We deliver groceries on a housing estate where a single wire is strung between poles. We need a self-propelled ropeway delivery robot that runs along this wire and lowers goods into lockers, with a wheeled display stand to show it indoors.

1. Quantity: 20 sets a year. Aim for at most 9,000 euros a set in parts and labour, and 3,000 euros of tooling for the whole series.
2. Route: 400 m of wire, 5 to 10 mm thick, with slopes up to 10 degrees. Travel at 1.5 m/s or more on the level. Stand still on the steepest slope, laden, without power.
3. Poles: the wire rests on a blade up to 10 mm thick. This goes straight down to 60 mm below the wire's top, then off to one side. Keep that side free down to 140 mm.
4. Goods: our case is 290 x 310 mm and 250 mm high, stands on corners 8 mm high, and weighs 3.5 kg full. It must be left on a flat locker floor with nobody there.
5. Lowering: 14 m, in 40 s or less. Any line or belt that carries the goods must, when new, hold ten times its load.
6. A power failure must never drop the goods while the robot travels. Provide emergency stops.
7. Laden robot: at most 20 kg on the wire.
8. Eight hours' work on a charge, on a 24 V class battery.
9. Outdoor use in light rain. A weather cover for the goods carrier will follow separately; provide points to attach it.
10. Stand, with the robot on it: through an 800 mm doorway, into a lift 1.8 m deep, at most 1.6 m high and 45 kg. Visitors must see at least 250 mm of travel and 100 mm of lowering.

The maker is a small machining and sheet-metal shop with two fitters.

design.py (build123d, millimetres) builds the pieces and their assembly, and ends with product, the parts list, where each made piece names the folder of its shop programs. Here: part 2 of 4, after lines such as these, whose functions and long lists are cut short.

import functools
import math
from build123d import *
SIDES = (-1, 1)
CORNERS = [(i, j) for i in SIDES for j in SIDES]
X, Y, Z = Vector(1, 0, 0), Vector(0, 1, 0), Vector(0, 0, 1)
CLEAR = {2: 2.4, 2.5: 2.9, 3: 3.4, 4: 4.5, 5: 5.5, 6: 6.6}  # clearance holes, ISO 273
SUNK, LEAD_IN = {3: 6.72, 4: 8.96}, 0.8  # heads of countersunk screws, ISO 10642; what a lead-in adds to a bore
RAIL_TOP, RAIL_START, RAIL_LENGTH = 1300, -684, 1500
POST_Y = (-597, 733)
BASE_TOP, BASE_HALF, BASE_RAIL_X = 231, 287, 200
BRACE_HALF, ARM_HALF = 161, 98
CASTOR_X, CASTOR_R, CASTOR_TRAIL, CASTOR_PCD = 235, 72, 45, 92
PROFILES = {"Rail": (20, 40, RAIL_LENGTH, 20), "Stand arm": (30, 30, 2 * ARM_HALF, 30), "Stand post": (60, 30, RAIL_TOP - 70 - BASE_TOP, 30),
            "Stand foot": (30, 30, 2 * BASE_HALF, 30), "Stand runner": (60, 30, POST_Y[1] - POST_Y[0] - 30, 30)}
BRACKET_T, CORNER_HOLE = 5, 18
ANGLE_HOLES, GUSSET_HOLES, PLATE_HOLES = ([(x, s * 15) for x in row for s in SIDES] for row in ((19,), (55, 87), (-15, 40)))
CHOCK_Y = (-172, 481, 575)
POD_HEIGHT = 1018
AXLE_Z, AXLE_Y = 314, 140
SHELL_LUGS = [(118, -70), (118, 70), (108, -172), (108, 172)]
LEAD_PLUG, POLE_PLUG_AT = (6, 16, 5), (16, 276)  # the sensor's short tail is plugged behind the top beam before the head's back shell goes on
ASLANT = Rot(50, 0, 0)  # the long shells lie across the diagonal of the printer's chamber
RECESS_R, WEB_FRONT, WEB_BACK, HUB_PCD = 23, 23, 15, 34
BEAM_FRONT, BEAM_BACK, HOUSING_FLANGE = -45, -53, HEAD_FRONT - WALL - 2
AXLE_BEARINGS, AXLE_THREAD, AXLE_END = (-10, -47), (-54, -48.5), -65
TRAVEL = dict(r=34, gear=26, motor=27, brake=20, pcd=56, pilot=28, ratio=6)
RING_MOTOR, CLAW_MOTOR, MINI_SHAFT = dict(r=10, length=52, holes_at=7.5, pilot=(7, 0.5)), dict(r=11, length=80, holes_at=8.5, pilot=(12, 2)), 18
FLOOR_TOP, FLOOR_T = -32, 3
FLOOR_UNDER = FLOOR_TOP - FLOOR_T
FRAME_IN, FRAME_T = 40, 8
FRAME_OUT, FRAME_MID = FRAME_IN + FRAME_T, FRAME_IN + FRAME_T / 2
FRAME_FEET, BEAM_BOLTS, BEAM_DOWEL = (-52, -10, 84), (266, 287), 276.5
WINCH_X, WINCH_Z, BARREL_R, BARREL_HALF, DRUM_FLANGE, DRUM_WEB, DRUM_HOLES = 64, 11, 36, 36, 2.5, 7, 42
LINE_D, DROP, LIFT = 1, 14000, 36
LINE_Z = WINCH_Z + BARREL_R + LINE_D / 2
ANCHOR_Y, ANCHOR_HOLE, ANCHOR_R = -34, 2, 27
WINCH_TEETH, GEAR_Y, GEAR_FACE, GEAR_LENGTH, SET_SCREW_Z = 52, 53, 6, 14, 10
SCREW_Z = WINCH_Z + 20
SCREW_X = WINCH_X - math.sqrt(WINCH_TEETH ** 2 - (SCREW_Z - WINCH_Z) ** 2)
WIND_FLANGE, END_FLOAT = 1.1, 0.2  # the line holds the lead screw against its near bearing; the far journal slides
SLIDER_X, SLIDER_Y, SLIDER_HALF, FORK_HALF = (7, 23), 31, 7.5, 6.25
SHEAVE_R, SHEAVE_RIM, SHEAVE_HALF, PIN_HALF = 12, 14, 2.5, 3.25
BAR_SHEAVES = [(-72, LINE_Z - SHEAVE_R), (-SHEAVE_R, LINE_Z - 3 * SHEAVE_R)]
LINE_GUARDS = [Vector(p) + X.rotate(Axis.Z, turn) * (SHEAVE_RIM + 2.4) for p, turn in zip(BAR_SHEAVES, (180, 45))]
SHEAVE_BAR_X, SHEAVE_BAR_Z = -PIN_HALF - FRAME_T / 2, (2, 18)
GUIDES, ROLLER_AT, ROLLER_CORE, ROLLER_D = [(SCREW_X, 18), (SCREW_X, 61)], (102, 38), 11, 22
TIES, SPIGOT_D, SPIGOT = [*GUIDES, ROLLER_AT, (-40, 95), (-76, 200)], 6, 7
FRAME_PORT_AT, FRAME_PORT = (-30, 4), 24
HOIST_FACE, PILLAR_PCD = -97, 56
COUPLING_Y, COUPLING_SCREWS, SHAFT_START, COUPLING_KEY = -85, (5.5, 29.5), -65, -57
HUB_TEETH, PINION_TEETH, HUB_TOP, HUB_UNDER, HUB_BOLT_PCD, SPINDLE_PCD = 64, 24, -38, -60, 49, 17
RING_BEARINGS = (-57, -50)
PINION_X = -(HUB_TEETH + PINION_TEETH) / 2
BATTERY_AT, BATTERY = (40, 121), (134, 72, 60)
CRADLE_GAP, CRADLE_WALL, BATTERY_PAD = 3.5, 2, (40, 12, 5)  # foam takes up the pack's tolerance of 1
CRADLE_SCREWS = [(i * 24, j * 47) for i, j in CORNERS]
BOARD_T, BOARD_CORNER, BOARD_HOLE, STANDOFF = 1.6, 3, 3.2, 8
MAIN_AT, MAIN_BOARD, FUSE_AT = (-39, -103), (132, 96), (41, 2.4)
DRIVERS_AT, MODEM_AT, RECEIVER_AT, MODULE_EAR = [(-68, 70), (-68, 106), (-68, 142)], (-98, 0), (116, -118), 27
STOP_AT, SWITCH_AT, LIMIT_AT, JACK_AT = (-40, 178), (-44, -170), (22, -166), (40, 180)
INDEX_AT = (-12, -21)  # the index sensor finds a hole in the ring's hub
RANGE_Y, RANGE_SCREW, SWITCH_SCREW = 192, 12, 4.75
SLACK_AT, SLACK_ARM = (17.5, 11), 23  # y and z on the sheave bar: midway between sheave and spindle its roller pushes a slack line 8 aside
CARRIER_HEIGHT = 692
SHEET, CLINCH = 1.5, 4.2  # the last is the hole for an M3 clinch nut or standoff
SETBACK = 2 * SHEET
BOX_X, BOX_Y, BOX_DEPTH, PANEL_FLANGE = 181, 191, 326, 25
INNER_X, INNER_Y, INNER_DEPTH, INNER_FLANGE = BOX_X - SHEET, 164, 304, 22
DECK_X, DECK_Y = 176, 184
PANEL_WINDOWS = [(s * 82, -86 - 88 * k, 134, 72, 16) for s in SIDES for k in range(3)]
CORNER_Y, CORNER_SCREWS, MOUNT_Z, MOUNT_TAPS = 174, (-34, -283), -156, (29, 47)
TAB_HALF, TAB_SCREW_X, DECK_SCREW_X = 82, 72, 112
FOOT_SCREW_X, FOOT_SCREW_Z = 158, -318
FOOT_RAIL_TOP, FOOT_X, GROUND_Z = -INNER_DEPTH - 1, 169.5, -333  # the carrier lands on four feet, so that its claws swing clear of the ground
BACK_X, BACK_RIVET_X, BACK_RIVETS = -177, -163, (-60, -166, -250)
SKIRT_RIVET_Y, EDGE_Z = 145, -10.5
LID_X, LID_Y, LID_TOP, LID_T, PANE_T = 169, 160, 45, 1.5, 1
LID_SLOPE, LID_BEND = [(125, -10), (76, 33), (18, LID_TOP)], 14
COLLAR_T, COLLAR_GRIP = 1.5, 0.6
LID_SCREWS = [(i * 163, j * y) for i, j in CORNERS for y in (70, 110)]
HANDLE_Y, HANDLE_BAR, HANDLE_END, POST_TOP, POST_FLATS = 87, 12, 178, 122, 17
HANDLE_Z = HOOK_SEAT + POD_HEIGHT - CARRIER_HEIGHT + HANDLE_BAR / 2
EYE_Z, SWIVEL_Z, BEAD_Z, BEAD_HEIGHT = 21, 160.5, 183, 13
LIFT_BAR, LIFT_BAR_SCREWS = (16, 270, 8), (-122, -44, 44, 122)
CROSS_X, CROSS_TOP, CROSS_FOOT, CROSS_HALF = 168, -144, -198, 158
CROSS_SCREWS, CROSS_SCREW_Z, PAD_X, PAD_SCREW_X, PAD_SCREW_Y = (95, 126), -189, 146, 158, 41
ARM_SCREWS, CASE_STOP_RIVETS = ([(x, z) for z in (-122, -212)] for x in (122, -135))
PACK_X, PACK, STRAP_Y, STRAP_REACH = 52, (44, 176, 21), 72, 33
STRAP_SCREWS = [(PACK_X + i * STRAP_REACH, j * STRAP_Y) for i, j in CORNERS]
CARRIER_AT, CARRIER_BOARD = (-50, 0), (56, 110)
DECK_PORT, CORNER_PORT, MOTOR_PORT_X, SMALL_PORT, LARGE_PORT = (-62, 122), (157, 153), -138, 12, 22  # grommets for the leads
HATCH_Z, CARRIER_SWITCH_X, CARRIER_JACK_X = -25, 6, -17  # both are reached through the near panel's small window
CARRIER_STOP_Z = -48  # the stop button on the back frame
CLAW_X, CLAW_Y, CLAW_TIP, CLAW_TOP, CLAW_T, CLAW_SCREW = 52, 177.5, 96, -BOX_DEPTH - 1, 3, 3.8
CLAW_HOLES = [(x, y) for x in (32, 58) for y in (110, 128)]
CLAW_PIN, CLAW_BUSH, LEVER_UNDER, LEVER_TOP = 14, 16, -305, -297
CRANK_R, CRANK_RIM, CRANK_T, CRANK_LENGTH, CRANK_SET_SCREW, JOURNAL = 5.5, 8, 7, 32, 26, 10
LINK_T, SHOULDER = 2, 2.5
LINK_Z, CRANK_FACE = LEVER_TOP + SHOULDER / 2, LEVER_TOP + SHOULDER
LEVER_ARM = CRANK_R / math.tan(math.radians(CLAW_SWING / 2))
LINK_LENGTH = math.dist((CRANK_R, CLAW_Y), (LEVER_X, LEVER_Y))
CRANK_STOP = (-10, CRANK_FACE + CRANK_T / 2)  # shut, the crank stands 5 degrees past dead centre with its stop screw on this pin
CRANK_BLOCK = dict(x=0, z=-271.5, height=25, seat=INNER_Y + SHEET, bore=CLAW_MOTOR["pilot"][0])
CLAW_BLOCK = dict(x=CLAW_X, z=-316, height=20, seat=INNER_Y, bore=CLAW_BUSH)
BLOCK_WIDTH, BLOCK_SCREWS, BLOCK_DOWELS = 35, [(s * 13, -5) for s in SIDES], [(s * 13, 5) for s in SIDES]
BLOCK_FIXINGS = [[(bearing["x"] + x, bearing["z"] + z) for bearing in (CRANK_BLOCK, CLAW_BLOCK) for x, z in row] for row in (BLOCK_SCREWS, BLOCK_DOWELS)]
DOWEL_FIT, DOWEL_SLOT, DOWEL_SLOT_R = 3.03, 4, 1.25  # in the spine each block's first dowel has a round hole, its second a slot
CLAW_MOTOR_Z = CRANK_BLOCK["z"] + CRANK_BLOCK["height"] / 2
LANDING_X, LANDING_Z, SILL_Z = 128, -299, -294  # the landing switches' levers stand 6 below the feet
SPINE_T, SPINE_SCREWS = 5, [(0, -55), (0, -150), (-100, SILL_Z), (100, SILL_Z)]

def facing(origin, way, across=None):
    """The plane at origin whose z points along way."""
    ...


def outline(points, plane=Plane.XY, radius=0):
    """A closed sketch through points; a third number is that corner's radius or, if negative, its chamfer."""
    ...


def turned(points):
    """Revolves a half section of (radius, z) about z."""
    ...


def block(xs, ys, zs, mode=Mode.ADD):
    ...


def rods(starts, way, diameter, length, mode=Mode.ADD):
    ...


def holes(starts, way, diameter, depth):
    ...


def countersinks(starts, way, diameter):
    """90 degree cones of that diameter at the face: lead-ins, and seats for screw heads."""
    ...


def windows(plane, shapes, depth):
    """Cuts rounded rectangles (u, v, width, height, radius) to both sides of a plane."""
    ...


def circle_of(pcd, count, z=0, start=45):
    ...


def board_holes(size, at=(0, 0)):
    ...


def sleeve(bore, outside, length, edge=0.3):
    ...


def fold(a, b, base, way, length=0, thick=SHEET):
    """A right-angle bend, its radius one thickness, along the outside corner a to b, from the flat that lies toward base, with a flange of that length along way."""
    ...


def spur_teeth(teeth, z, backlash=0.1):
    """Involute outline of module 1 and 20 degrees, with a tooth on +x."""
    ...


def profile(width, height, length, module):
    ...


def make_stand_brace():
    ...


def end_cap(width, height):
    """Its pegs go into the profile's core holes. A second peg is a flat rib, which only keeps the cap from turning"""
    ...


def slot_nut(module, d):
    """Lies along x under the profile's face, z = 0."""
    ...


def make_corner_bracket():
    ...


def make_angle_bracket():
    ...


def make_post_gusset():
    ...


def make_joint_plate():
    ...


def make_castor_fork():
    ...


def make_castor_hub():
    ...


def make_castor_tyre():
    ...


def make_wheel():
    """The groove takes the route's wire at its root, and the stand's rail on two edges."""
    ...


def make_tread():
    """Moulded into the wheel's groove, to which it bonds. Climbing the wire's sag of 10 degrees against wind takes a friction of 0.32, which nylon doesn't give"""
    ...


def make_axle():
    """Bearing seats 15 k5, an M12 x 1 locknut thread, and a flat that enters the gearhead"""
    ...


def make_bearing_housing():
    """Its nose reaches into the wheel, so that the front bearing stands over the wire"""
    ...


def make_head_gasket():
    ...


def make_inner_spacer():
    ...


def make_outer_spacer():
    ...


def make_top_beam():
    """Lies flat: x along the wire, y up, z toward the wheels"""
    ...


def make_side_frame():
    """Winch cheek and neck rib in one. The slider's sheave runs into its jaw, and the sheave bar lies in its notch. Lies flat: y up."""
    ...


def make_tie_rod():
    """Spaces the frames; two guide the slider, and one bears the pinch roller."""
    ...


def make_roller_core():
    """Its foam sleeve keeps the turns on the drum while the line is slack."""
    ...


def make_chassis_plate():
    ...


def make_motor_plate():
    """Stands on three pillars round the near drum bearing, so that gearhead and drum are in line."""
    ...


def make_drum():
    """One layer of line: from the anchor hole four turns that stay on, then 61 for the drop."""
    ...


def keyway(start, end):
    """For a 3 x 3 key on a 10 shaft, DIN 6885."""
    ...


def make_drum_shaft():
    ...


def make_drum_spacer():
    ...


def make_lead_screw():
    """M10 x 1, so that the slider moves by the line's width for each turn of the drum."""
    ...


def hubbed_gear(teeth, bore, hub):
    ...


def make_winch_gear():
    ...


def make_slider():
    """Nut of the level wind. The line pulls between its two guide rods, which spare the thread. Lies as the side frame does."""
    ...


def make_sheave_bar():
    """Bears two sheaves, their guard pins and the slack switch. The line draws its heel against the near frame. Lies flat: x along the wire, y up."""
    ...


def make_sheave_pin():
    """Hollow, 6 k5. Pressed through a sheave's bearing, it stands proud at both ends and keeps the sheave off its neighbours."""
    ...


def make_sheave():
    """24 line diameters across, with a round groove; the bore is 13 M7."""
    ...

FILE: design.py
def make_ring_hub():
    seat, bore = RING_BEARINGS[1] + 7, 36.99  # 37 M7
    with BuildPart() as hub:
        extrude(spur_teeth(HUB_TEETH, HUB_TOP), amount=GEAR_FACE, dir=-Z)
        turned([(bore / 2, HUB_UNDER, -0.5), (30, HUB_UNDER, -0.5), (30, HUB_TOP - GEAR_FACE), (bore / 2, HUB_TOP - GEAR_FACE)])
        holes([(0, 0, seat)], -Z, bore, 5)
        holes([(0, 0, seat)], Z, 33, 6)
        holes([(*INDEX_AT, HUB_TOP)], -Z, 8, 5)
        holes(circle_of(HUB_BOLT_PCD, 4, HUB_UNDER), Z, 4, 11)
    return hub.part


def make_ring_pinion():
    return hubbed_gear(PINION_TEETH, 4, 15)


def make_battery_cradle():
    a, b, height = BATTERY[0] / 2 + CRADLE_GAP, BATTERY[1] / 2 + CRADLE_GAP, BATTERY[2] + CRADLE_GAP
    with BuildPart() as cradle:
        block((-a - CRADLE_WALL, a + CRADLE_WALL), (-b - CRADLE_WALL, b + CRADLE_WALL), (0, height + CRADLE_WALL))
        for x, y in CRADLE_SCREWS:
            block((x - 7, x + 7), (0, y + math.copysign(4.5, y)), (0, 3))
        fillet(cradle.edges().filter_by(Axis.Z), 2)
        block((-a, a), (-b, b), (0, height), Mode.SUBTRACT)
        windows(Plane.XY.offset(height), [(s * 34, 0, 52, 56, 8) for s in SIDES], 3)
        windows(Plane.XZ, [(s * 34, 32, 52, 44, 8) for s in SIDES], 2 * b)
        windows(Plane.YZ, [(0, 25, 56, 34, 8)], 2 * a)
        holes(CRADLE_SCREWS, Z, CLEAR[3], 3)
    return cradle.part


def make_battery_pad():
    with BuildPart() as pad:
        with BuildSketch():
            RectangleRounded(*BATTERY_PAD[:2], 2)
        extrude(amount=BATTERY_PAD[2])
    return pad.part


def bare_board(size):
    with BuildPart() as board:
        with BuildSketch():
            RectangleRounded(*size, BOARD_CORNER)
        extrude(amount=BOARD_T)
        holes(board_holes(size), Z, BOARD_HOLE, BOARD_T)
    return board.part


def make_main_board():
    with BuildPart() as board:
        add(bare_board(MAIN_BOARD))
        holes([FUSE_AT], Z, 2.4, BOARD_T)  # for the fuse holder's peg
    return board.part


def make_carrier_board():
    return bare_board(CARRIER_BOARD)


# ---- Carrier. The pieces of an end are drawn for the far one, at +y

def across(y):
    return Plane.XZ.offset(-y)


def symmetric(half):
    """A whole outline from its right half."""
    return [*half, *[(-p[0], *p[1:]) for p in half[::-1]]]


def other_hand(piece):
    with BuildPart() as mirrored:
        mirror(piece, Plane.XZ)
    return mirrored.part


def make_end_panel():
    edge = BOX_X - SETBACK
    with BuildPart() as panel:
        extrude(outline(symmetric([(edge, -BOX_DEPTH), (edge, -2), (152, -2, 2), (152, -22, 2), (TAB_HALF, -22, 2), (TAB_HALF, -SHEET)]), across(BOX_Y)), amount=SHEET, dir=-Y)
        windows(across(BOX_Y), [*PANEL_WINDOWS, (0, HATCH_Z, 58, 32, 16)], SHEET)
        fold((-TAB_HALF, BOX_Y, SHEET), (TAB_HALF, BOX_Y, SHEET), -Z, -Y, 28)
        for side in SIDES:
            fold((side * BOX_X, BOX_Y, -BOX_DEPTH), (side * BOX_X, BOX_Y, -2), -side * X, -Y, PANEL_FLANGE)
            holes([(side * BOX_X, CORNER_Y, z) for z in (*CORNER_SCREWS, MOUNT_Z)], -side * X, CLEAR[3], SHEET)
            holes([(side * TAB_SCREW_X, CORNER_Y, 0)], Z, CLEAR[3], SHEET)
            holes([(side * FOOT_SCREW_X, BOX_Y, FOOT_SCREW_Z)], -Y, CLEAR[3], SHEET)
    return panel.part


def make_far_frame():
    edge, top = INNER_X - SETBACK, -SHEET - SETBACK
    with BuildPart() as frame:
        extrude(outline(symmetric([(edge, -INNER_DEPTH), (edge, top - 3), (130, top - 3, 1), (130, top)]), across(INNER_Y)), amount=SHEET, dir=Y)
        windows(across(INNER_Y), [(s * 80, z, 140, height, 4) for s in SIDES for z, height in ((-80, 70), (-167, 76), (-252, 66))], SHEET)
        block((-18, 18), (INNER_Y, INNER_Y + SHEET), (SILL_Z, CLAW_MOTOR_Z))
        fold((-130, INNER_Y, -SHEET), (130, INNER_Y, -SHEET), -Z, Y, INNER_FLANGE)
        for side in SIDES:
            fold((side * INNER_X, INNER_Y, -INNER_DEPTH), (side * INNER_X, INNER_Y, top - 3), -side * X, Y, INNER_FLANGE)
            holes([(side * INNER_X, CORNER_Y, z) for z in (*CORNER_SCREWS, MOUNT_Z)], -side * X, CLINCH, SHEET)
            holes([(side * x, CORNER_Y, -SHEET) for x in (TAB_SCREW_X, DECK_SCREW_X)], -Z, CLINCH, SHEET)
        for diameter, places in ((3.1, [(BACK_RIVET_X, z) for z in BACK_RIVETS] + CASE_STOP_RIVETS), (SMALL_PORT, [(MOTOR_PORT_X, HATCH_Z)]),
                                 (CLINCH, ARM_SCREWS), (CLEAR[3], [*SPINE_SCREWS, CRANK_STOP, *BLOCK_FIXINGS[0][:2], *BLOCK_FIXINGS[1][:2]]),
                                 (CLEAR[2], [(i * LANDING_X + j * SWITCH_SCREW, LANDING_Z) for i, j in CORNERS])):
            holes([(x, INNER_Y, z) for x, z in places], Y, diameter, SHEET)
    return frame.part


def make_near_frame():
    with BuildPart() as frame:
        add(other_hand(make_far_frame()))
        for x, diameter in ((CARRIER_SWITCH_X, 12.3), (CARRIER_JACK_X, 8.3)):
            holes([(x, -INNER_Y, HATCH_Z)], -Y, diameter, SHEET)
    return frame.part


def make_back_frame():
    half = INNER_Y - SETBACK
    with BuildPart() as frame:
        block((BACK_X, BACK_X + SHEET), (-half, half), (-INNER_DEPTH, -18))
        windows(Plane.YZ.offset(BACK_X), [(s * 78, z, 138, height, 4) for s in SIDES for z, height in ((-73, 78), (-164, 72), (-248, 60))], SHEET)
        rods([(BACK_X, 0, CARRIER_STOP_Z)], X, 36, SHEET)  # for the stop button
        holes([(BACK_X, 0, CARRIER_STOP_Z)], X, 22.3, SHEET)
        for side in SIDES:
            fold((BACK_X, side * INNER_Y, -INNER_DEPTH), (BACK_X, side * INNER_Y, -18), -side * Y, X, INNER_FLANGE)
            holes([(BACK_RIVET_X, side * INNER_Y, z) for z in BACK_RIVETS], -side * Y, 3.1, SHEET)
    return frame.part


def make_foot_rail():
    end, top = BOX_Y - SHEET, FOOT_RAIL_TOP
    with BuildPart() as rail:
        web = [(end - SETBACK, -BOX_DEPTH), (end - SETBACK, top - 5), (end - 6, top - 5, 1), (end - 6, top - SETBACK)]
        extrude(outline(symmetric(web), Plane.YZ.offset(INNER_X)), amount=SHEET, dir=-X)
        fold((INNER_X, 6 - end, top), (INNER_X, end - 6, top), -Z, -X, 16)
        for side in SIDES:
            fold((INNER_X, side * end, -BOX_DEPTH), (INNER_X, side * end, top - 5), -side * Y, -X, 29)
            holes([(FOOT_SCREW_X, side * end, FOOT_SCREW_Z)], -side * Y, CLINCH, SHEET)
            holes([(FOOT_X, side * CORNER_Y, top)], -Z, CLEAR[4], SHEET)
    return rail.part


def make_foot():
    height = FOOT_RAIL_TOP - SHEET - GROUND_Z
    with BuildPart() as foot:
        turned([(0, 0), (6, 0, -1), (6, height, -0.3), (0, height)])
        holes([(0, 0, height)], -Z, 4, 12)
    return foot.part


def make_deck():
    edge, flange = DECK_X - SETBACK, INNER_Y - 2
    with BuildPart() as deck:
        extrude(outline(symmetric([(edge - 3, -DECK_Y, 4), (edge - 3, -flange, 1), (edge, -flange), (edge, flange), (edge - 3, flange, 1), (edge - 3, DECK_Y, 4)])), amount=SHEET, dir=-Z)
        for side in SIDES:
            fold((side * DECK_X, -flange, 0), (side * DECK_X, flange, 0), -side * X, -Z, 17)
        windows(Plane.XY, [(0, s * HANDLE_Y, HANDLE_BAR + 0.4, HANDLE_BAR + 0.4, 0.3) for s in SIDES], SHEET)
        windows(Plane.XY, [(i * 126, j * 76, 50, 132, 10) for i, j in CORNERS], SHEET)
        for diameter, places in ((CLEAR[3], [(i * x, j * CORNER_Y) for i, j in CORNERS for x in (TAB_SCREW_X, DECK_SCREW_X)]),
                                 (CLINCH, LID_SCREWS + STRAP_SCREWS + board_holes(CARRIER_BOARD, CARRIER_AT)),
                                 (CLEAR[4], [(0, y) for y in LIFT_BAR_SCREWS]), (CLEAR[5], [(0, 0)]),
                                 (LARGE_PORT, [(DECK_PORT[0], s * DECK_PORT[1]) for s in SIDES]),
                                 (SMALL_PORT, [(i * CORNER_PORT[0], j * CORNER_PORT[1]) for i, j in CORNERS])):
            holes(places, -Z, diameter, SHEET)
        holes([(DECK_X, s * SKIRT_RIVET_Y, EDGE_Z) for s in SIDES], -X, 3.1, SHEET)
    return deck.part


def make_skirt():
    """Sheds rain off the front edge of the deck."""
    with BuildPart() as skirt:
        extrude(outline(symmetric([(160, -40), (160, -4)]), radius=2), amount=SHEET, dir=-Z)
        holes([(s * SKIRT_RIVET_Y, EDGE_Z) for s in SIDES], -Z, 3.1, SHEET)
    return skirt.part


def make_lift_bar():
    """Takes the pull of post and handles into the deck"""
    width, length, thick = LIFT_BAR
    with BuildPart() as bar:
        block((-width / 2, width / 2), (-length / 2, length / 2), (-thick, 0))
        holes([(0, y) for y in LIFT_BAR_SCREWS], -Z, 4, thick)
        holes([(0, y) for y in (-HANDLE_Y, 0, HANDLE_Y)], -Z, CLEAR[5], thick)
    return bar.part


def make_handle():
    """Lies flat: x along its bar, y up."""
    half, reach = HANDLE_BAR / 2, HANDLE_END - HANDLE_Y
    with BuildPart() as handle:
        extrude(outline([(-half, -SHEET), (half, -SHEET), (half, HANDLE_Z - half, 6), (reach, HANDLE_Z - half), (reach, HANDLE_Z + half), (-half, HANDLE_Z + half, 3)]), amount=half, both=True)
        holes([(0, -SHEET, 0)], Y, 5, 14)
        holes([(reach, HANDLE_Z, 0)], -X, 5, 14)
    return handle.part


def make_post():
    with BuildPart() as post:
        with BuildSketch():
            RegularPolygon(POST_FLATS / 2, 6, major_radius=False)
        extrude(amount=POST_TOP)
        holes([(0, 0, 0)], Z, 5, 14)
        holes([(0, 0, POST_TOP)], -Z, 6, 15)
    return post.part


def tent(wall):
    """The hipped roof over battery and board, or what lies one wall inside it."""
    eave, knee, ridge = LID_SLOPE
    with BuildPart() as roof:
        for plane, points, mode in ((Plane.XZ, symmetric([eave, (*knee, LID_BEND), (*ridge, LID_BEND)]), Mode.ADD),
                                    (Plane.YZ, symmetric([(168, eave[1]), (97, LID_TOP + 10)]), Mode.INTERSECT)):
            with BuildSketch(plane):
                add(outline(points))
                if wall:
                    offset(amount=-wall)
            extrude(amount=LID_X + 5, both=True, mode=mode)
        hips = [face for face in roof.faces().filter_by(GeomType.PLANE) if abs(face.normal_at().Y) > 0.1]
        fillet([edge for hip in hips for edge in hip.edges().sort_by(Axis.Z)[1:]], 12 - wall)
    return roof.part


def make_lid():
    with BuildPart() as lid:
        add(tent(0))
        with BuildSketch():
            Rectangle(2 * LID_X, 2 * LID_Y)
            chamfer(vertices(), 36)
        extrude(amount=LID_T)
        add(tent(LID_T), mode=Mode.SUBTRACT)
        split(bisect_by=Plane.XY)
        front = [(101, -98), (101, 98), (58, 98), (32, 70), (32, -70), (58, -98)]
        back = [(-101, -94), (-101, 40), (-56, 40), (-56, -94)]
        for window in (front, back):
            extrude(outline(window, radius=8), amount=LID_TOP, dir=Z, mode=Mode.SUBTRACT)
        windows(Plane.XY, [(0, s * HANDLE_Y, HANDLE_BAR + 1, HANDLE_BAR + 1, 0.5) for s in SIDES], LID_TOP)
        holes([(0, 0)], Z, 20.5, LID_TOP)
        holes(LID_SCREWS, Z, CLEAR[3], LID_T)
    return lid.part


def make_post_collar():
    """Stuck on the lid, it grips the post and keeps the rain out."""
    with BuildPart() as collar:
        with BuildSketch():
            Circle(13)
            RegularPolygon((POST_FLATS - COLLAR_GRIP) / 2, 6, major_radius=False, mode=Mode.SUBTRACT)
        extrude(amount=COLLAR_T)
    return collar.part


def make_handle_collar():
    with BuildPart() as collar:
        with BuildSketch():
            RectangleRounded(HANDLE_BAR + 7, HANDLE_BAR + 7, 3)
            Rectangle(HANDLE_BAR - COLLAR_GRIP, HANDLE_BAR - COLLAR_GRIP, mode=Mode.SUBTRACT)
        extrude(amount=COLLAR_T)
    return collar.part


def make_lid_pane():
    eave, knee, ridge = (Vector(x, 0, z) for x, z in LID_SLOPE)
    with BuildPart() as pane:
        add(tent(LID_T))
        block((0, LID_X), (-101, 101), (0, LID_TOP), Mode.INTERSECT)
        for end, length in ((eave, 39), (ridge, 49)):
            way = (end - knee).normalized()
            split(bisect_by=facing(knee + way * length, -way, Y))
        add(tent(LID_T + PANE_T), mode=Mode.SUBTRACT)
    return pane.part


def make_strap():
    side_x, top = PACK[0] / 2 + SHEET + 0.3, PACK[2] + SHEET
    with BuildPart() as strap:
        block((SETBACK - side_x, side_x - SETBACK), (-8, 8), (PACK[2], top))
        for s in SIDES:
            fold((s * side_x, -8, top), (s * side_x, 8, top), -s * X, -Z, top - SETBACK)
            fold((s * (side_x - SHEET), -8, 0), (s * (side_x - SHEET), 8, 0), Z, s * X, 17)
        holes([(s * STRAP_REACH, 0) for s in SIDES], Z, CLEAR[3], SHEET)
    return strap.part


def make_cross_plate():
    """Keeps the cargo case in; its slots take up the frame's width."""
    half, back = CROSS_HALF - SETBACK, CROSS_X - SHEET
    with BuildPart() as plate:
        face = [(48, -218, 3), (48, CROSS_FOOT, 3), (half - 2, CROSS_FOOT, 2), (half - 2, -182), (half, -182), (half, -154), (half - 2, -154), (half - 2, CROSS_TOP - SETBACK)]
        extrude(outline(symmetric(face), Plane.YZ.offset(back)), amount=SHEET, dir=X)
        fold((CROSS_X, 2 - half, CROSS_TOP), (CROSS_X, half - 2, CROSS_TOP), -Z, -X, 16)
        for side in SIDES:
            fold((back, side * CROSS_HALF, -182), (back, side * CROSS_HALF, -154), -side * Y, X, 14)
            windows(Plane.YZ.offset(back), [(side * 70, -170, 80, 18, 2), *[(side * (y + 6), CROSS_SCREW_Z, 20, CLEAR[3], 2) for y in CROSS_SCREWS]], SHEET)
            holes([(back, side * PAD_SCREW_Y, -211)], X, 4, SHEET)
            holes([(PAD_SCREW_X, side * PAD_SCREW_Y, CROSS_TOP)], -Z, CLEAR[3], SHEET)
    return plate.part


def make_case_pad():
    top = CROSS_TOP - SHEET
    with BuildPart() as pad:
        block((PAD_X, PAD_X + SHEET), (-52, 52), (CROSS_FOOT + 4, top - SETBACK))
        fold((PAD_X, -52, top), (PAD_X, 52, top), -Z, X, 18)
        holes([(PAD_SCREW_X, s * PAD_SCREW_Y, top) for s in SIDES], -Z, CLINCH, SHEET)
    return pad.part


def make_far_arm():
    front = CROSS_X - SHEET
    edge = front - SETBACK
    with BuildPart() as arm:
        extrude(outline([(edge, CROSS_FOOT), (edge, -180), (edge - 2, -180), (edge - 2, -115, 3), (112, -115, 3), (104, -138, 6), (58, -150, 14), (58, CROSS_FOOT, 14),
                         (114, CROSS_FOOT, 3), (114, -219, 3), (130, -219, 3), (130, CROSS_FOOT, 3)], across(INNER_Y)), amount=SHEET, dir=-Y)
        windows(across(INNER_Y), [(88, -173, 40, 28, 12)], SHEET)
        fold((front, INNER_Y, CROSS_FOOT), (front, INNER_Y, -180), -X, -Y, 80)
        block((front - SHEET, front), (86, 102), (-180, -172))
        holes([(x, INNER_Y, z) for x, z in ARM_SCREWS], -Y, CLEAR[3], SHEET)
        holes([(front, y, CROSS_SCREW_Z) for y in CROSS_SCREWS], -X, CLINCH, SHEET)
    return arm.part


def make_near_arm():
    return other_hand(make_far_arm())


def make_far_case_stop():
    """Its flange faces the case pad, and keeps the case's middle under the line and over the claws."""
    back = -PAD_X - SHEET
    edge = back + SETBACK
    with BuildPart() as stop:
        extrude(outline([(edge, -218), (edge, -98), (-111, -71, 3), (-104, -79, 3), (-128, -99, 6), (-128, -158, 4), (-112, -162, 3), (-112, -176, 3), (-128, -194, 6), (-128, -218, 3)],
                        across(INNER_Y)), amount=SHEET, dir=-Y)
        fold((back, INNER_Y, -218), (back, INNER_Y, -98), X, -Y, 26)
        holes([(x, INNER_Y, z) for x, z in CASE_STOP_RIVETS], -Y, 3.1, SHEET)
        holes([(-135, INNER_Y, -98)], -Y, 5, SHEET)
    return stop.part


def make_near_case_stop():
    return other_hand(make_far_case_stop())


def make_fairing_mount():
    """The weather fairing, when it is fitted, screws to its two upper holes."""
    with BuildPart() as plate:
        extrude(outline(symmetric([(7, -7), (7, 56)]), radius=2), amount=3, dir=Z)
        holes([(0, 0)], Z, CLEAR[3], 3)
        holes([(0, y) for y in MOUNT_TAPS], Z, 3, 3)
    return plate.part


def make_far_claw():
    """The cargo case lies on its blade, 6 above the feet. Landed, the case stands on its own corners, 8 high, and the blade swings free beneath it"""
    heel, under = CLAW_Y + 11, CLAW_TOP - CLAW_T
    screws = [(CLAW_X, CLAW_Y + s * CLAW_SCREW, under) for s in SIDES]
    with BuildPart() as claw:
        blade = [(CLAW_X + 14, heel, 10), (20, heel, 10), (-40, 165, 6), (-40, 140, 6), (4, 138, 8), (20, 108, 8), (38, CLAW_TIP + 2, 10), (76, CLAW_TIP, 3), (76, 112, 6), (CLAW_X + 14, 126, 10)]
        extrude(outline(blade, Plane.XY.offset(under)), amount=CLAW_T, dir=Z)
        windows(Plane.XY.offset(under), [(44, 119, 28, 5, 2.5), (12, 150, 18, 9, 1)], CLAW_T)
        holes([(*p, under) for p in CLAW_HOLES] + screws, Z, CLEAR[3], CLAW_T)
        countersinks(screws, Z, SUNK[3])
    return claw.part


def make_near_claw():
    return other_hand(make_far_claw())


def bearing_block(size):
    """Holds a bush about its own z axis, and is screwed and dowelled to the spine"""
    back, height, bore = size["seat"] - CLAW_Y, size["height"], size["bore"]
    with BuildPart() as bearing:
        block((-BLOCK_WIDTH / 2, BLOCK_WIDTH / 2), (back, 11), (-height / 2, height / 2))
        holes([(0, 0, height / 2)], -Z, bore, height)
        for side in SIDES:
            countersinks([(0, 0, side * height / 2)], -side * Z, bore + LEAD_IN)
        holes([(u, back, v) for u, v in BLOCK_SCREWS], Y, 3, 9)
        holes([(u, back, v) for u, v in BLOCK_DOWELS], Y, 2.98, 7)
    return bearing.part


def make_claw_block():
    return bearing_block(CLAW_BLOCK)


def make_claw_pin():
    """Its head rests on the bush's flange and is the claw's lever. Two holes in it serve the near and the far claw"""
    journal, under, top = CLAW_PIN / 2 - 0.025, LEVER_UNDER - CLAW_TOP, LEVER_TOP - CLAW_TOP
    with BuildPart() as pin:
        turned([(0, 0), (journal, 0, -0.4), (journal, under), (11, under, -0.3), (11, top, -0.3), (0, top)])
        holes([(0, s * CLAW_SCREW, 0) for s in SIDES], Z, 3, 8)
        holes([(CRANK_R, s * LEVER_ARM, top) for s in SIDES], -Z, 3, 5.5)
    return pin.part


def spine_blank():
    foot, sill, top, half, lug = -INNER_DEPTH, SILL_Z + 9, SPINE_SCREWS[0][1] + 10, BLOCK_WIDTH / 2 + 0.5, -BOX_DEPTH
    upper = [(110, foot, 3), (110, sill, 3), (half, sill, 4), (half, CLAW_MOTOR_Z, 3), (10, CLAW_MOTOR_Z, 4), (10, top, 3)]
    with BuildPart() as blank:
        extrude(outline([*symmetric(upper), (CLAW_X - half, foot, 4), (CLAW_X - half, lug, 3), (CLAW_X + half, lug, 3), (CLAW_X + half, foot, 4)]), amount=SPINE_T / 2, both=True)
    return blank.part


def make_spine():
    """Lies inside the end frame's bars, and bears crank block and claw block. Lies flat: y up"""
    screws, dowels = BLOCK_FIXINGS
    with BuildPart() as spine:
        add(spine_blank())
        for diameter, places in ((3, SPINE_SCREWS), (CLEAR[3], screws), (DOWEL_FIT, dowels[::2]), (2.98, [CRANK_STOP])):
            holes([(*p, SPINE_T / 2) for p in places], -Z, diameter, SPINE_T)
        windows(Plane.XY, [(*p, DOWEL_SLOT, DOWEL_FIT, DOWEL_SLOT_R) for p in dowels[1::2]], SPINE_T)
    return spine.part


def make_crank():
    """Its journal keeps the link's push off the motor's shaft. The stop screw stands opposite the pin"""
    journal = JOURNAL / 2 - 0.025
    with BuildPart() as crank:
        turned([(0, 0), (CRANK_RIM, 0, -0.3), (CRANK_RIM, CRANK_T, -0.3), (journal, CRANK_T), (journal, CRANK_LENGTH, -0.5), (2, CRANK_LENGTH), (2, CRANK_LENGTH - 16), (0, CRANK_LENGTH - 16)])
        holes([(CRANK_R, 0, 0)], Z, 3, 5.5)
        holes([(0, 0, CRANK_SET_SCREW)], Y, 3, JOURNAL)
        holes([(-CRANK_RIM, 0, CRANK_T / 2)], X, 3, 6)
    return crank.part


def make_crank_block():
    """One reamed bore takes the motor's pilot above and the crank's bush below. The set screw is reached through the cross hole"""
    height = CRANK_BLOCK["height"]
    with BuildPart() as bearing:
        add(bearing_block(CRANK_BLOCK))
        holes([(s * CLAW_MOTOR["holes_at"], 0, height / 2) for s in SIDES], -Z, CLEAR[2.5], height)
        holes([(0, -15, CRANK_FACE + CRANK_SET_SCREW - CRANK_BLOCK["z"])], Y, 6, 30)
    return bearing.part


def make_link():
    """Buckles at 1.9 kN; the stalled motor pushes 550 N at mid stroke"""
    with BuildPart() as link:
        with BuildSketch():
            with Locations((LINK_LENGTH / 2, 0)):
                SlotCenterToCenter(LINK_LENGTH, 7.4)
        extrude(amount=LINK_T / 2, both=True)
        holes([(x, 0, -LINK_T / 2) for x in (0, LINK_LENGTH)], Z, 4.05, LINK_T)
    return link.part


# ---- Bought parts

def hexagon(flats, z, height, mode=Mode.ADD):
    with BuildSketch(Plane.XY.offset(z)) as sketch:
        RegularPolygon(flats / 2, 6, major_radius=False)
    extrude(sketch.sketch, amount=height, mode=mode)


@functools.cache
def cap_screw(d, length):
    head, key = {2: (3.8, 1.5), 2.5: (4.5, 2), 3: (5.5, 2.5), 4: (7, 3), 5: (8.5, 4), 6: (10, 5)}[d]
    with BuildPart() as screw:
        turned([(0, -length), (d / 2, -length, -0.12 * d), (d / 2, 0), (head / 2, 0), (head / 2, d, -0.1 * d), (0, d)])
        hexagon(key, d, -0.55 * d, Mode.SUBTRACT)
    return screw.part


@functools.cache
def button_screw(d, length):
    with BuildPart() as screw:
        turned([(0, -length), (d / 2, -length, -0.12 * d), (d / 2, 0), (0.95 * d, 0), (0.95 * d, 0.08 * d), (0.86 * d, 0.22 * d), (0.4 * d, 0.55 * d), (0, 0.55 * d)])
        hexagon(d / 2 + 0.5, 0.55 * d, -0.35 * d, Mode.SUBTRACT)
    return screw.part


@functools.cache
def set_screw(d, length):
    with BuildPart() as screw:
        turned([(0, -length), (d / 2, -length, -0.12 * d), (d / 2, 0), (0, 0)])
        hexagon(d / 2, 0, -d / 2, Mode.SUBTRACT)
    return screw.part


@functools.cache
def sunk_screw(d, length):
    with BuildPart() as screw:
        turned([(0, -length), (d / 2, -length, -0.12 * d), (d / 2, (d - SUNK[d]) / 2), (SUNK[d] / 2, 0), (0, 0)])
        hexagon(d / 2 + 0.5, 0, -0.4 * d, Mode.SUBTRACT)
    return screw.part


def make_shoulder_screw():
    with BuildPart() as screw:
        turned([(0, -4), (1.5, -4, -0.3), (1.5, 0), (2, 0), (2, SHOULDER), (3.25, SHOULDER), (3.25, SHOULDER + 2, -0.3), (0, SHOULDER + 2)])
        hexagon(2, SHOULDER + 2, -1.5, Mode.SUBTRACT)
    return screw.part


@functools.cache
def hex_nut(d, flats, height):
    with BuildPart() as nut:
        hexagon(flats, 0, height)
        revolve(outline([(d / 2, 0), (flats / 2, 0), (flats / 2 + height / 2, height / 2), (flats / 2, height), (d / 2, height)], Plane.XZ), Axis.Z, mode=Mode.INTERSECT)
    return nut.part


@functools.cache
def round_part(*section):
    with BuildPart() as part:
        turned(section)
    return part.part


def dowel(d, length):
    return round_part((0, 0), (d / 2, 0, -0.1 * d), (d / 2, length, -0.1 * d), (0, length))


def inner_ring(bore, outside, width):
    race = (bore + 0.32 * (outside - bore)) / 2
    return round_part((bore / 2, 0), (race, 0), (race, width), (bore / 2, width))


def outer_ring(bore, outside, width, flange=0, thick=0):
    race, r = (bore + 0.32 * (outside - bore)) / 2 + 0.3, outside / 2
    foot = [(flange / 2, 0), (flange / 2, thick), (r, thick)] if flange else [(r, 0, -0.3)]
    return round_part((race, 0), *foot, (r, width, -0.3), (race, width))


def make_claw_bush():
    return round_part((CLAW_PIN / 2, 0), (11, 0), (11, -1), (CLAW_BUSH / 2 + 0.01, -1), (CLAW_BUSH / 2 + 0.01, -21, -0.5), (CLAW_PIN / 2, -21))


def make_key():
    with BuildPart() as key:
        with BuildSketch(Plane((3.2, 0, 0), Z, X)):
            SlotOverall(12, 3)
        extrude(amount=3)
    return key.part


def make_coupling():
    with BuildPart() as coupling:
        turned([(5, 0), (15, 0, -0.5), (15, 11), (14, 11), (14, 24), (15, 24), (15, 35, -0.5), (5, 35)])
        keyway(0, 35)
        holes([(0, 0, z) for z in COUPLING_SCREWS], X, 4, 16)
    return coupling.part


def gear_case(unit):
    """The parts of a gearmotor lie below its mounting face, z = 0."""
    r, back, ring = unit["r"], -unit["gear"], unit["pcd"] / 2 - 4
    with BuildPart() as case:
        pilot = unit["pilot"] / 2 - 0.01
        turned([(pilot - 2.5, 2), (pilot, 2, -0.5), (pilot, 0), (r, 0, -0.5), (r, back), (4.2, back), (4.2, back + 2), (ring, back + 2), (ring, -7), (pilot - 2.5, -7)])
        holes(circle_of(unit["pcd"], 4), -Z, 4, 10)
    return case.part

def planet_carrier(unit, hollow):
    ring, hub = unit["pcd"] / 2 - 4, unit["pilot"] / 2 - 2.55
    with BuildPart() as carrier:
        turned([(0, -2), (hub, -2), (hub, -7.1), (ring - 1, -7.1), (ring - 1, -15), (0, -15)])
        rods(circle_of(ring * 4 / 3, 3, -15), -Z, ring * 2 / 3 - 0.2, unit["gear"] - 17.1)
        if hollow:
            holes([(0, 0, 0)], -Z, 10, 13)
            block((4.02, 6), (-5, 5), (-13, -2))
        else:
            turned([(0, -2), (5, -2), (5, 25, -0.5), (0, 25)])
            add(Pos(0, 0, COUPLING_Y + COUPLING_SCREWS[0] - HOIST_FACE) * make_key())
    return carrier.part


def stator(unit):
    r, front = unit["r"], -unit["gear"]
    back = front - unit["motor"]
    with BuildPart() as motor:
        turned([(4.03, front), (r, front, -1), (r, back, -1), (4.03, back), (4.03, back + 3), (0.6 * r, back + 3), (0.6 * r, front - 3), (4.03, front - 3)])
        block((-7, 7), (r - 2, r + 5), (back + 8, back + 18))  # the phase and Hall plug
    return motor.part


def rotor(unit):
    """Sun wheel, magnets, brake disc and encoder magnet on one shaft."""
    r, front, sun = unit["r"], -unit["gear"], (unit["pcd"] / 2 - 4) / 3 - 0.1
    back = front - unit["motor"]
    with BuildPart() as shaft:
        rods([(0, 0, -15.5)], -Z, 8, unit["brake"] - back - 13)
        rods([(0, 0, -15.5)], -Z, 2 * sun, unit["gear"] - 18)
        rods([(0, 0, front - 3.1)], -Z, 1.2 * r - 1, unit["motor"] - 6.2)
        rods([(0, 0, back - 1)], -Z, 1.4 * r - 2, 2)
    return shaft.part


def brake(unit):
    r, front = unit["r"], -unit["gear"] - unit["motor"]
    back = front - unit["brake"]
    return round_part((0.7 * r, front), (0.85 * r, front), (0.85 * r, back, -1), (4.5, back), (4.5, front - 3.2), (0.7 * r, front - 3.2))


def encoder(unit):
    front = -unit["gear"] - unit["motor"] - unit["brake"]
    with BuildPart() as cap:
        turned([(5, front), (16, front), (16, front - 8, -1), (0, front - 8), (0, front - 4), (5, front - 4)])
        block((-6, 6), (14, 21), (front - 7, front - 1))  # the plug for encoder and brake
    return cap.part


def small_gearmotor(r, length, holes_at, pilot):
    boss, proud = pilot[0] / 2 - 0.02, pilot[1]
    with BuildPart() as motor:
        turned([(2.03, proud), (boss, proud), (boss, 0), (r, 0, -0.4), (r, 32 - length), (r - 0.5, 32 - length), (r - 0.5, 6 - length), (r, 6 - length),
                (r, -length, -0.5), (0, -length), (0, -8), (4.5, -8), (4.5, -5), (2.03, -5)])
        holes([(0, s * holes_at, 0) for s in SIDES], -Z, 2.5, 6)
    return motor.part


def grommet(hole, wall=SHEET):
    r = hole / 2
    return round_part((r - 2, -wall - 2, 0.8), (r + 1, -wall - 2, 1.5), (r + 1, -wall), (r, -wall), (r, 0), (r + 1.5, 0), (r + 1.5, 2, 1.5), (r - 2, 2, 0.8))


def make_mini_shaft():
    with BuildPart() as shaft:
        turned([(0, -7.9), (4, -7.9), (4, -5.1), (1.99, -5.1), (1.99, MINI_SHAFT, -0.3), (0, MINI_SHAFT)])
        block((1.5, 3), (-3, 3), (4, MINI_SHAFT), Mode.SUBTRACT)
    return shaft.part


def battery(size):
    with BuildPart() as pack:
        Box(*size, align=(Align.CENTER, Align.CENTER, Align.MIN))
        fillet(pack.edges(), 4)
    return pack.part


def module(antenna=False):
    """A cased driver or modem on a base plate with two ears."""
    with BuildPart() as case:
        block((-MODULE_EAR - 4, MODULE_EAR + 4), (-17, 17), (0, 3))
        block((-22, 22), (-17, 17), (3, 14))
        if antenna:
            block((-4, 21), (-12.5, 12.5), (14, 18))
        else:
            for side in SIDES:
                block((side * 13, side * 21), (-15, 15), (14, 18))
        holes([(s * MODULE_EAR, 0) for s in SIDES], Z, CLEAR[3], 3)
    return case.part


def make_range_sensor():
    with BuildPart() as sensor:
        block((-18, 18), (-6, 6), (0, 34))
        fillet(sensor.edges().filter_by(Axis.Y).group_by(Axis.Z)[-1], 5)
        rods([(s * 8, 6, 24) for s in SIDES], Y, 12, 3)
        holes([(s * RANGE_SCREW, 0) for s in SIDES], Z, 3, 7)
    return sensor.part


def make_microswitch():
    with BuildPart() as switch:
        block((-10, 10), (-7, 3), (0, 6.5))
        extrude(outline([(-9, -7), (-8.4, -7), (14.3, -40), (13.7, -40)], Plane.XY.offset(3.5)), amount=3, dir=Z)
        holes([(s * SWITCH_SCREW, 0) for s in SIDES], Z, CLEAR[2], 6.5)
    return switch.part


def make_slack_switch():
    roller = (SLACK_ARM, LINE_D / 2 + 2.5 - SLACK_AT[0])
    with BuildPart() as switch:
        block((-10, 10), (-7, 3), (0, 6.5))
        extrude(outline([(-9, -7), (-7, -7), (roller[0], roller[1] + 0.5), roller], Plane.XY.offset(1.25)), amount=4, dir=Z)
        rods([(*roller, 0.25)], Z, 5, 6)
        holes([(s * SWITCH_SCREW, 0) for s in SIDES], Z, CLEAR[2], 6.5)
    return switch.part


def make_stop_button():
    """Goes in from the panel's face, z = 0; its mushroom is below."""
    return round_part((0, 32), (10.5, 32, -1), (10.5, 12), (11, 12), (11, 0), (14.5, 0), (14.5, -20, -1), (10, -20), (10, -30), (15, -30), (15, -44, 5), (0, -44))


def panel_part(thread, body, height, *front):
    """A part whose body stands on the floor, with a threaded neck through it and a nut below."""
    return round_part((0, height), (body / 2, height, -1), (body / 2, 0), (thread / 2, 0), (thread / 2, -12), *front)


def make_lead_plug():
    with BuildPart() as plug:
        Box(*LEAD_PLUG, align=(Align.CENTER, Align.CENTER, Align.MIN))
        chamfer(plug.edges().filter_by(Axis.Y), 0.8)
    return plug.part


def make_lamp_strip():
    with BuildPart() as strip:
        block((-125, 125), (-5, 5), (0, 0.5))
        with Locations((0, 0, 1.25)), GridLocations(1000 / 60, 0, 15, 1):
            Box(5, 5, 1.5)
    return strip.part


def make_eye_bolt():
    with BuildPart() as bolt:
        turned([(0, -12), (3, -12, -0.6), (3, 0), (6.5, 0), (6.5, 3), (3, 7), (0, 7)])
        with Locations(facing((0, 0, EYE_Z), X).location):
            Torus(14.5, 2)
    return bolt.part


def make_swivel():
    top = BEAD_Z - SWIVEL_Z
    with BuildPart() as swivel:
        with Locations(facing((0, 0, 0), Y).location):
            Torus(6, 1)
        turned([(0, 5.5), (4.5, 5.5, -1.5), (4.5, top - 5), (3.5, top - 5), (3.5, top), (2, top), (2, top + 8), (0, top + 8)])
    return swivel.part


def make_stop_bead():
    """Covers the line's splice on the swivel."""
    return round_part((2, 0), (8.5, 0), (8.5, BEAD_HEIGHT, 6), (2, BEAD_HEIGHT))


if __name__ == "__main__":
    world, pod, box = Location(), Pos(0, 0, POD_HEIGHT), Pos(0, 0, CARRIER_HEIGHT)

    def at(base, origin, way=Z, turn=None):
        return base * facing(origin, way, turn).location

    def each(piece, places):
        return [place * piece for place in places]

    shell_place = pod * ASLANT.inverse()
    half_turns = [box * Rot(0, 0, 180), box]
    axles = [at(pod, (0, s * AXLE_Y, AXLE_Z), X) for s in SIDES]
    travel_motors = [axle * Pos(0, 0, BEAM_BACK) * Rot(0, 0, 90 * s) for axle, s in zip(axles, SIDES)]
    axle_bearings = [axle * Pos(0, 0, z) for axle in axles for z in AXLE_BEARINGS]
    drum_axis = at(pod, (WINCH_X, 0, WINCH_Z), Y)
    mesh_angle = math.degrees(math.atan2(SCREW_Z - WINCH_Z, WINCH_X - SCREW_X))
    screw_axis = at(pod, (SCREW_X, 0, SCREW_Z), Y) * Rot(0, 0, 2 * mesh_angle - 19.5 * 360 / WINCH_TEETH)
    winch_gears = [axis * Pos(0, 0, GEAR_Y) for axis in (drum_axis, screw_axis)]
    drum_bearings = [at(pod, (WINCH_X, s * (FRAME_IN - 1.5), WINCH_Z), s * Y) for s in SIDES]
    screw_bearings = [at(pod, (SCREW_X, s * (FRAME_IN - WIND_FLANGE), SCREW_Z), s * Y) for s in SIDES]
    sheaves = [pod * Pos(SHEAVE_R, SLIDER_Y - SHEAVE_R, LINE_Z), *[at(pod, (0, *p), X) for p in BAR_SHEAVES]]
    sheave_bar = at(pod, (-PIN_HALF, 0, 0), X)
    roller_axis = at(pod, (ROLLER_AT[0], 0, ROLLER_AT[1]), Y)
    cradle = at(pod, (*BATTERY_AT, FLOOR_TOP))
    battery_pads = [at(cradle, (0, 0, BATTERY[2] + CRADLE_GAP), -Z, Y), *[at(cradle, (s * (BATTERY[0] / 2 + CRADLE_GAP), 0, 49), -s * X) for s in SIDES],
                    *[at(cradle, (0, s * (BATTERY[1] / 2 + CRADLE_GAP), 32), -s * Y, Z) for s in SIDES]]
    ring_bearings = [pod * Pos(0, 0, z) for z in RING_BEARINGS]
    hoist_motor = at(pod, (WINCH_X, HOIST_FACE, WINCH_Z), Y, -Z)
    ring_motor = at(pod, (PINION_X, 0, FLOOR_TOP), -Z)
    ring_shaft = ring_motor * Rot(0, 0, 180 + 180 / PINION_TEETH)
    pinion = ring_shaft * Pos(0, 0, FLOOR_TOP - HUB_TOP)
    claw_motors = [at(box, (0, s * CLAW_Y, CLAW_MOTOR_Z), -Z, Y) for s in SIDES]
    cranks = [box * Pos(0, s * CLAW_Y, CRANK_FACE) for s in SIDES]
    crank_blocks, claw_blocks = ([at(box, (size["x"], s * CLAW_Y, size["z"]), Z, s * X) for s in SIDES] for size in (CRANK_BLOCK, CLAW_BLOCK))
    switches = [at(pod, (-PIN_HALF, *SLACK_AT), X, -Z), *[at(box, (j * LANDING_X, i * (INNER_Y + SHEET), LANDING_Z), i * Y, -i * X) for i, j in CORNERS]]
    stop_buttons = [at(pod, (*STOP_AT, FLOOR_UNDER)), at(box, (BACK_X, 0, CARRIER_STOP_Z), X)]
    carrier_switch, carrier_jack = (at(box, (x, -INNER_Y, HATCH_Z), Y) for x in (CARRIER_SWITCH_X, CARRIER_JACK_X))
    main_top, carrier_top = FLOOR_UNDER + STANDOFF + BOARD_T, STANDOFF - SHEET + BOARD_T
    lugs = [(s * x, y) for s in SIDES for x, y in SHELL_LUGS]
    clinch_nuts = [(sheet, p, way) for k, s, end in ((1, -1, "Near"), (2, 1, "Far")) for sheet, way, points in (
        (f"{end} frame-1", -Z, [(j * x, s * CORNER_Y, -2 * SHEET) for j in SIDES for x in (TAB_SCREW_X, DECK_SCREW_X)]),
        (f"{end} frame-1", X, [(SHEET - INNER_X, s * CORNER_Y, z) for z in CORNER_SCREWS]),
        (f"{end} frame-1", -X, [(INNER_X - SHEET, s * CORNER_Y, z) for z in (*CORNER_SCREWS, MOUNT_Z)]),
        (f"{end} frame-1", s * Y, [(x, s * (INNER_Y + SHEET), z) for x, z in ARM_SCREWS]),
        (f"{end} arm-1", -X, [(CROSS_X - 2 * SHEET, s * y, CROSS_SCREW_Z) for y in CROSS_SCREWS]),
        *[(f"Foot rail-{k}", -j * Y, [(s * FOOT_SCREW_X, j * (BOX_Y - 2 * SHEET), FOOT_SCREW_Z)]) for j in SIDES],
        ("Case pad-1", -Z, [(PAD_SCREW_X, s * PAD_SCREW_Y, CROSS_TOP - 2 * SHEET)]),
        ("Deck-1", -Z, [(x, y, -SHEET) for x, y in LID_SCREWS + STRAP_SCREWS if s * y > 0])) for p in points]
    ends = list(zip(POST_Y, (1, -1)))
    castors = [Pos(s * CASTOR_X, y) * Rot(0, 0, -45) for y in POST_Y for s in SIDES]
    castor_wheels = [at(castor, (CASTOR_TRAIL, 0, CASTOR_R), Y) for castor in castors]
    corner_brackets = [
        *[at(world, (0, y, RAIL_TOP), Z, s * Y) for y, s in zip(CHOCK_Y, (-1, 1, -1))],
        *[at(world, (s * x, y, z), up, s * X) for y in POST_Y for s in SIDES for x, z, up in ((10, RAIL_TOP - 40, Z), (30, RAIL_TOP - 70, -Z), (30, BASE_TOP, Z))],
        *[at(world, (s * x, y + 15 * way, BASE_TOP - 15), way * Y, s * X) for y, way in ends for s in SIDES for x in (30, BASE_RAIL_X + 30)]]
    gussets = [at(world, (0, y + 15 * way, BASE_TOP), Z, way * Y) for y, way in ends]
    joint_plates = [at(world, (s * BASE_RAIL_X, y + 15 * way, BASE_TOP), Z, way * Y) for y, way in ends for s in SIDES]
    angle_brackets = [at(world, (k * (BASE_RAIL_X - 4), y + way * (345 if k else 190), BASE_TOP), Z, k * X if k else -way * Y) for y, way in ends for k in (-1, 0, 1)]
    braces = [at(world, (s * 30, y, BASE_TOP), (-s, 0, 1), (s, 0, 1)) * Pos(BRACE_HALF, 0) for y in POST_Y for s in SIDES]
    bars = {"Rail": [at(world, (0, RAIL_START, RAIL_TOP - 20), Y)], "Stand arm": [at(world, (-ARM_HALF, y, RAIL_TOP - 55), X) for y in POST_Y],
            "Stand post": [Pos(0, y, BASE_TOP) for y in POST_Y], "Stand foot": [at(world, (-BASE_HALF, y, BASE_TOP - 15), X) for y in POST_Y],
            "Stand runner": [at(world, (k * BASE_RAIL_X, POST_Y[0] + 15, BASE_TOP - 15), Y) for k in (-1, 0, 1)]}

    def in_slot(fixing):
        """The profile that a screw enters, and the screw's place with x along the slot."""
        for name, (width, height, length, _) in PROFILES.items():
            for k, bar in enumerate(bars[name], 1):
                p = (bar.inverse() * fixing * Pos(0, 0, -4)).position
                if abs(p.X) < width / 2 and abs(p.Y) < height / 2 and 0 < p.Z < length:
                    return f"{name}-{k}", at(world, fixing.position, fixing.z_axis.direction, bar.z_axis.direction)

    # Each fitting of the stand: its place, the way it comes from, and its screws' places, both in its own coordinates
    fittings = {
        **{f"Corner bracket-{k}": (b, X + Z, [Pos(CORNER_HOLE, 0)] + [at(world, (0, 0, 10 if abs(b.position.X) < 20 else CORNER_HOLE), X)] * (k > len(CHOCK_Y)))
           for k, b in enumerate(corner_brackets, 1)},
        **{f"Post gusset-{k}": (b, X + Z, [Pos(p) for p in GUSSET_HOLES] + [at(world, (0, y, z), X) for z, y in GUSSET_HOLES]) for k, b in enumerate(gussets, 1)},
        **{f"Joint plate-{k}": (b, Z, [Pos(p) for p in PLATE_HOLES]) for k, b in enumerate(joint_plates, 1)},
        **{f"Angle bracket-{k}": (b, Z, [Pos(p) for p in ANGLE_HOLES]) for k, b in enumerate(angle_brackets, 1)},
        **{f"@Castor-{k}": (b, -Z, [at(world, p, -Z) for p in circle_of(CASTOR_PCD, 2, BASE_TOP - 30)]) for k, b in enumerate(castors, 1)},
        **{f"Stand brace-{k}": (b, X, [at(world, (0, 0, s * BRACE_HALF), (1, 0, -s), Y) for s in SIDES]) for k, b in enumerate(braces, 1)}}
    fixings = [(*in_slot(place * screw), name) for name, (place, _, screws) in fittings.items() for screw in screws]
    rail_fixings, stand_fixings = [f for f in fixings if f[0] == "Rail-1"], [f for f in fixings if f[0] != "Rail-1"]

    assembly = Compound(children=[
        *each(profile(*PROFILES["Rail"]), bars["Rail"]),  # Rail
        at(world, (0, RAIL_START, RAIL_TOP - 20), -Y) * end_cap(20, 40),  # Rail cap-1
        *each(profile(*PROFILES["Stand arm"]), bars["Stand arm"]),  # Stand arm
        *each(profile(*PROFILES["Stand post"]), bars["Stand post"]),  # Stand post
        *each(profile(*PROFILES["Stand foot"]), bars["Stand foot"]),  # Stand foot
        *each(profile(*PROFILES["Stand runner"]), bars["Stand runner"]),  # Stand runner
        *each(make_stand_brace(), braces),  # Stand brace
        *each(end_cap(30, 30), [at(world, (s * x, y, z), s * X) for s in SIDES for y in POST_Y for x, z in ((ARM_HALF, RAIL_TOP - 55), (BASE_HALF, BASE_TOP - 15))]),  # Stand cap
        *each(make_corner_bracket(), corner_brackets),  # Corner bracket
        *each(make_post_gusset(), gussets),  # Post gusset
        *each(make_joint_plate(), joint_plates),  # Joint plate
        *each(make_angle_bracket(), angle_brackets),  # Angle bracket
        *each(slot_nut(20, 5), [place for _, place, _ in rail_fixings]),  # Rail nut
        *each(cap_screw(5, 10), [place * Pos(0, 0, BRACKET_T) for _, place, _ in rail_fixings]),  # Rail screw
        *each(slot_nut(30, 6), [place for _, place, _ in stand_fixings]),  # Stand nut
        *each(cap_screw(6, 12), [place * Pos(0, 0, BRACKET_T) for _, place, _ in stand_fixings]),  # Stand screw
        *each(make_castor_fork(), castors),  # Castor fork
        *each(make_castor_hub(), castor_wheels),  # Castor hub
        *each(make_castor_tyre(), castor_wheels),  # Castor tyre

        *each(make_wheel(), axles),  # Wheel
        *each(make_tread(), axles),  # Tread
        *each(cap_screw(4, 16), [axle * Pos(p) for axle in axles for p in circle_of(HUB_PCD, 8, WEB_FRONT)]),  # Wheel screw
        *each(make_axle(), axles),  # Axle
        *each(make_bearing_housing(), axles),  # Bearing housing
        *each(inner_ring(15, 32, 9), axle_bearings),  # Axle bearing inner
        *each(outer_ring(15, 32, 9), axle_bearings),  # Axle bearing outer
        *each(make_inner_spacer(), [axle * Pos(0, 0, AXLE_BEARINGS[1] + 9) for axle in axles]),  # Inner spacer
        *each(make_outer_spacer(), [axle * Pos(0, 0, AXLE_BEARINGS[1] + 9) for axle in axles]),  # Outer spacer
        *each(sleeve(20, 28, 4), [axle * Pos(0, 0, 0.5) for axle in axles]),  # Axle seal
        *each(hex_nut(12, 18, 6), [axle * Pos(0, 0, AXLE_BEARINGS[1] - 6) for axle in axles]),  # Axle nut
        *each(gear_case(TRAVEL), travel_motors),  # Travel gear case
        *each(planet_carrier(TRAVEL, True), [axle * Pos(0, 0, BEAM_BACK) for axle in axles]),  # Travel planet carrier
        *each(stator(TRAVEL), travel_motors),  # Travel stator
        *each(rotor(TRAVEL), travel_motors),  # Travel rotor
        *each(brake(TRAVEL), travel_motors),  # Travel brake
        *each(encoder(TRAVEL), travel_motors),  # Travel encoder
        *each(sunk_screw(4, 20), [axle * Pos(p) for axle in axles for p in circle_of(TRAVEL["pcd"], 4, HOUSING_FLANGE)]),  # Drive screw
        *each(make_head_gasket(), [axle * Pos(0, 0, HOUSING_FLANGE) for axle in axles]),  # Head gasket
        at(pod, (BEAM_FRONT, 0, 0), X) * make_top_beam(),  # Top beam-1
        *each(cap_screw(4, 12), [at(pod, (BEAM_FRONT - 4, s * FRAME_MID, z), X) for s in SIDES for z in BEAM_BOLTS]),  # Beam screw
        *each(dowel(4, 16), [at(pod, (BEAM_BACK - 9, s * FRAME_MID, BEAM_DOWEL), X) for s in SIDES]),  # Beam dowel

        *each(make_side_frame(), [at(pod, (0, s * FRAME_MID, 0), -Y) for s in SIDES]),  # Side frame
        at(pod, (FRAME_PORT_AT[0], -FRAME_OUT, FRAME_PORT_AT[1]), -Y) * grommet(FRAME_PORT, FRAME_T),  # Frame grommet-1
        *each(make_tie_rod(), [at(pod, (x, 0, z), Y) for x, z in TIES]),  # Tie rod
        *each(button_screw(4, 12), [at(pod, (x, s * FRAME_OUT, z), s * Y) for s in SIDES for x, z in TIES]),  # Tie screw
        roller_axis * Pos(0, 0, END_FLOAT - FRAME_IN) * make_roller_core(),  # Roller core-1
        roller_axis * Pos(0, 0, 1 - BARREL_HALF) * sleeve(ROLLER_CORE - 1, ROLLER_D, 2 * BARREL_HALF - 2, 0),  # Roller sleeve-1
        pod * Pos(0, 0, FLOOR_UNDER) * make_chassis_plate(),  # Chassis plate-1
        *each(cap_screw(4, 12), [at(pod, (x, s * FRAME_MID, FLOOR_UNDER), -Z) for s in SIDES for x in FRAME_FEET]),  # Frame screw
        drum_axis * make_drum(),  # Drum-1
        drum_axis * Pos(0, 0, ANCHOR_Y) * sleeve(2 * BARREL_R, 2 * (BARREL_R + LINE_D), SLIDER_Y - ANCHOR_Y, 0),  # Wound line-1
        drum_axis * make_drum_shaft(),  # Drum shaft-1
        *each(make_key(), [drum_axis * Pos(0, 0, z) for z in (0, COUPLING_KEY)]),  # Drum key
        drum_axis * Pos(0, 0, DRUM_WEB) * make_drum_spacer(),  # Drum spacer-1
        *each(inner_ring(10, 22, 6), drum_bearings),  # Drum bearing inner
        *each(outer_ring(10, 22, 6, 25, 1.5), drum_bearings),  # Drum bearing outer
        screw_axis * make_lead_screw(),  # Lead screw-1
        *each(inner_ring(6, 13, 5), screw_bearings),  # Wind bearing inner
        *each(outer_ring(6, 13, 5, 15, WIND_FLANGE), screw_bearings),  # Wind bearing outer
        *each(make_winch_gear(), winch_gears),  # Winch gear
        *each(set_screw(3, 6), [*[at(gear, (8.5, 0, SET_SCREW_Z), X) for gear in winch_gears], at(pinion, (7.5, 0, SET_SCREW_Z), X)]),  # Set screw
        at(pod, (0, SLIDER_Y, 0), -Y) * make_slider(),  # Slider-1
        *each(make_sheave(), sheaves),  # Sheave
        *each(inner_ring(6, 13, 5), [sheave * Pos(0, 0, -SHEAVE_HALF) for sheave in sheaves]),  # Sheave bearing inner
        *each(outer_ring(6, 13, 5), [sheave * Pos(0, 0, -SHEAVE_HALF) for sheave in sheaves]),  # Sheave bearing outer
        *each(make_sheave_pin(), [sheave * Pos(0, 0, -PIN_HALF) for sheave in sheaves]),  # Sheave pin
        *each(button_screw(4, 12), [sheave * Pos(0, 0, PIN_HALF) for sheave in sheaves[1:]]),  # Sheave screw
        *each(dowel(4, 12), [place * Pos(0, 0, -6) for place in (sheaves[0], *[sheave_bar * Pos(p) for p in LINE_GUARDS])]),  # Sheave dowel
        sheave_bar * make_sheave_bar(),  # Sheave bar-1
        *each(cap_screw(4, 25), [pod * Pos(SHEAVE_BAR_X, s * FRAME_MID, SHEAVE_BAR_Z[1]) for s in SIDES]),  # Sheave bar screw
        drum_axis * Pos(0, 0, COUPLING_Y) * make_coupling(),  # Coupling-1
        *each(set_screw(4, 8), [at(drum_axis, (14.2, 0, COUPLING_Y + z), X) for z in COUPLING_SCREWS]),  # Coupling screw
        at(pod, (WINCH_X, HOIST_FACE + FRAME_T, WINCH_Z), -Y) * make_motor_plate(),  # Motor plate-1
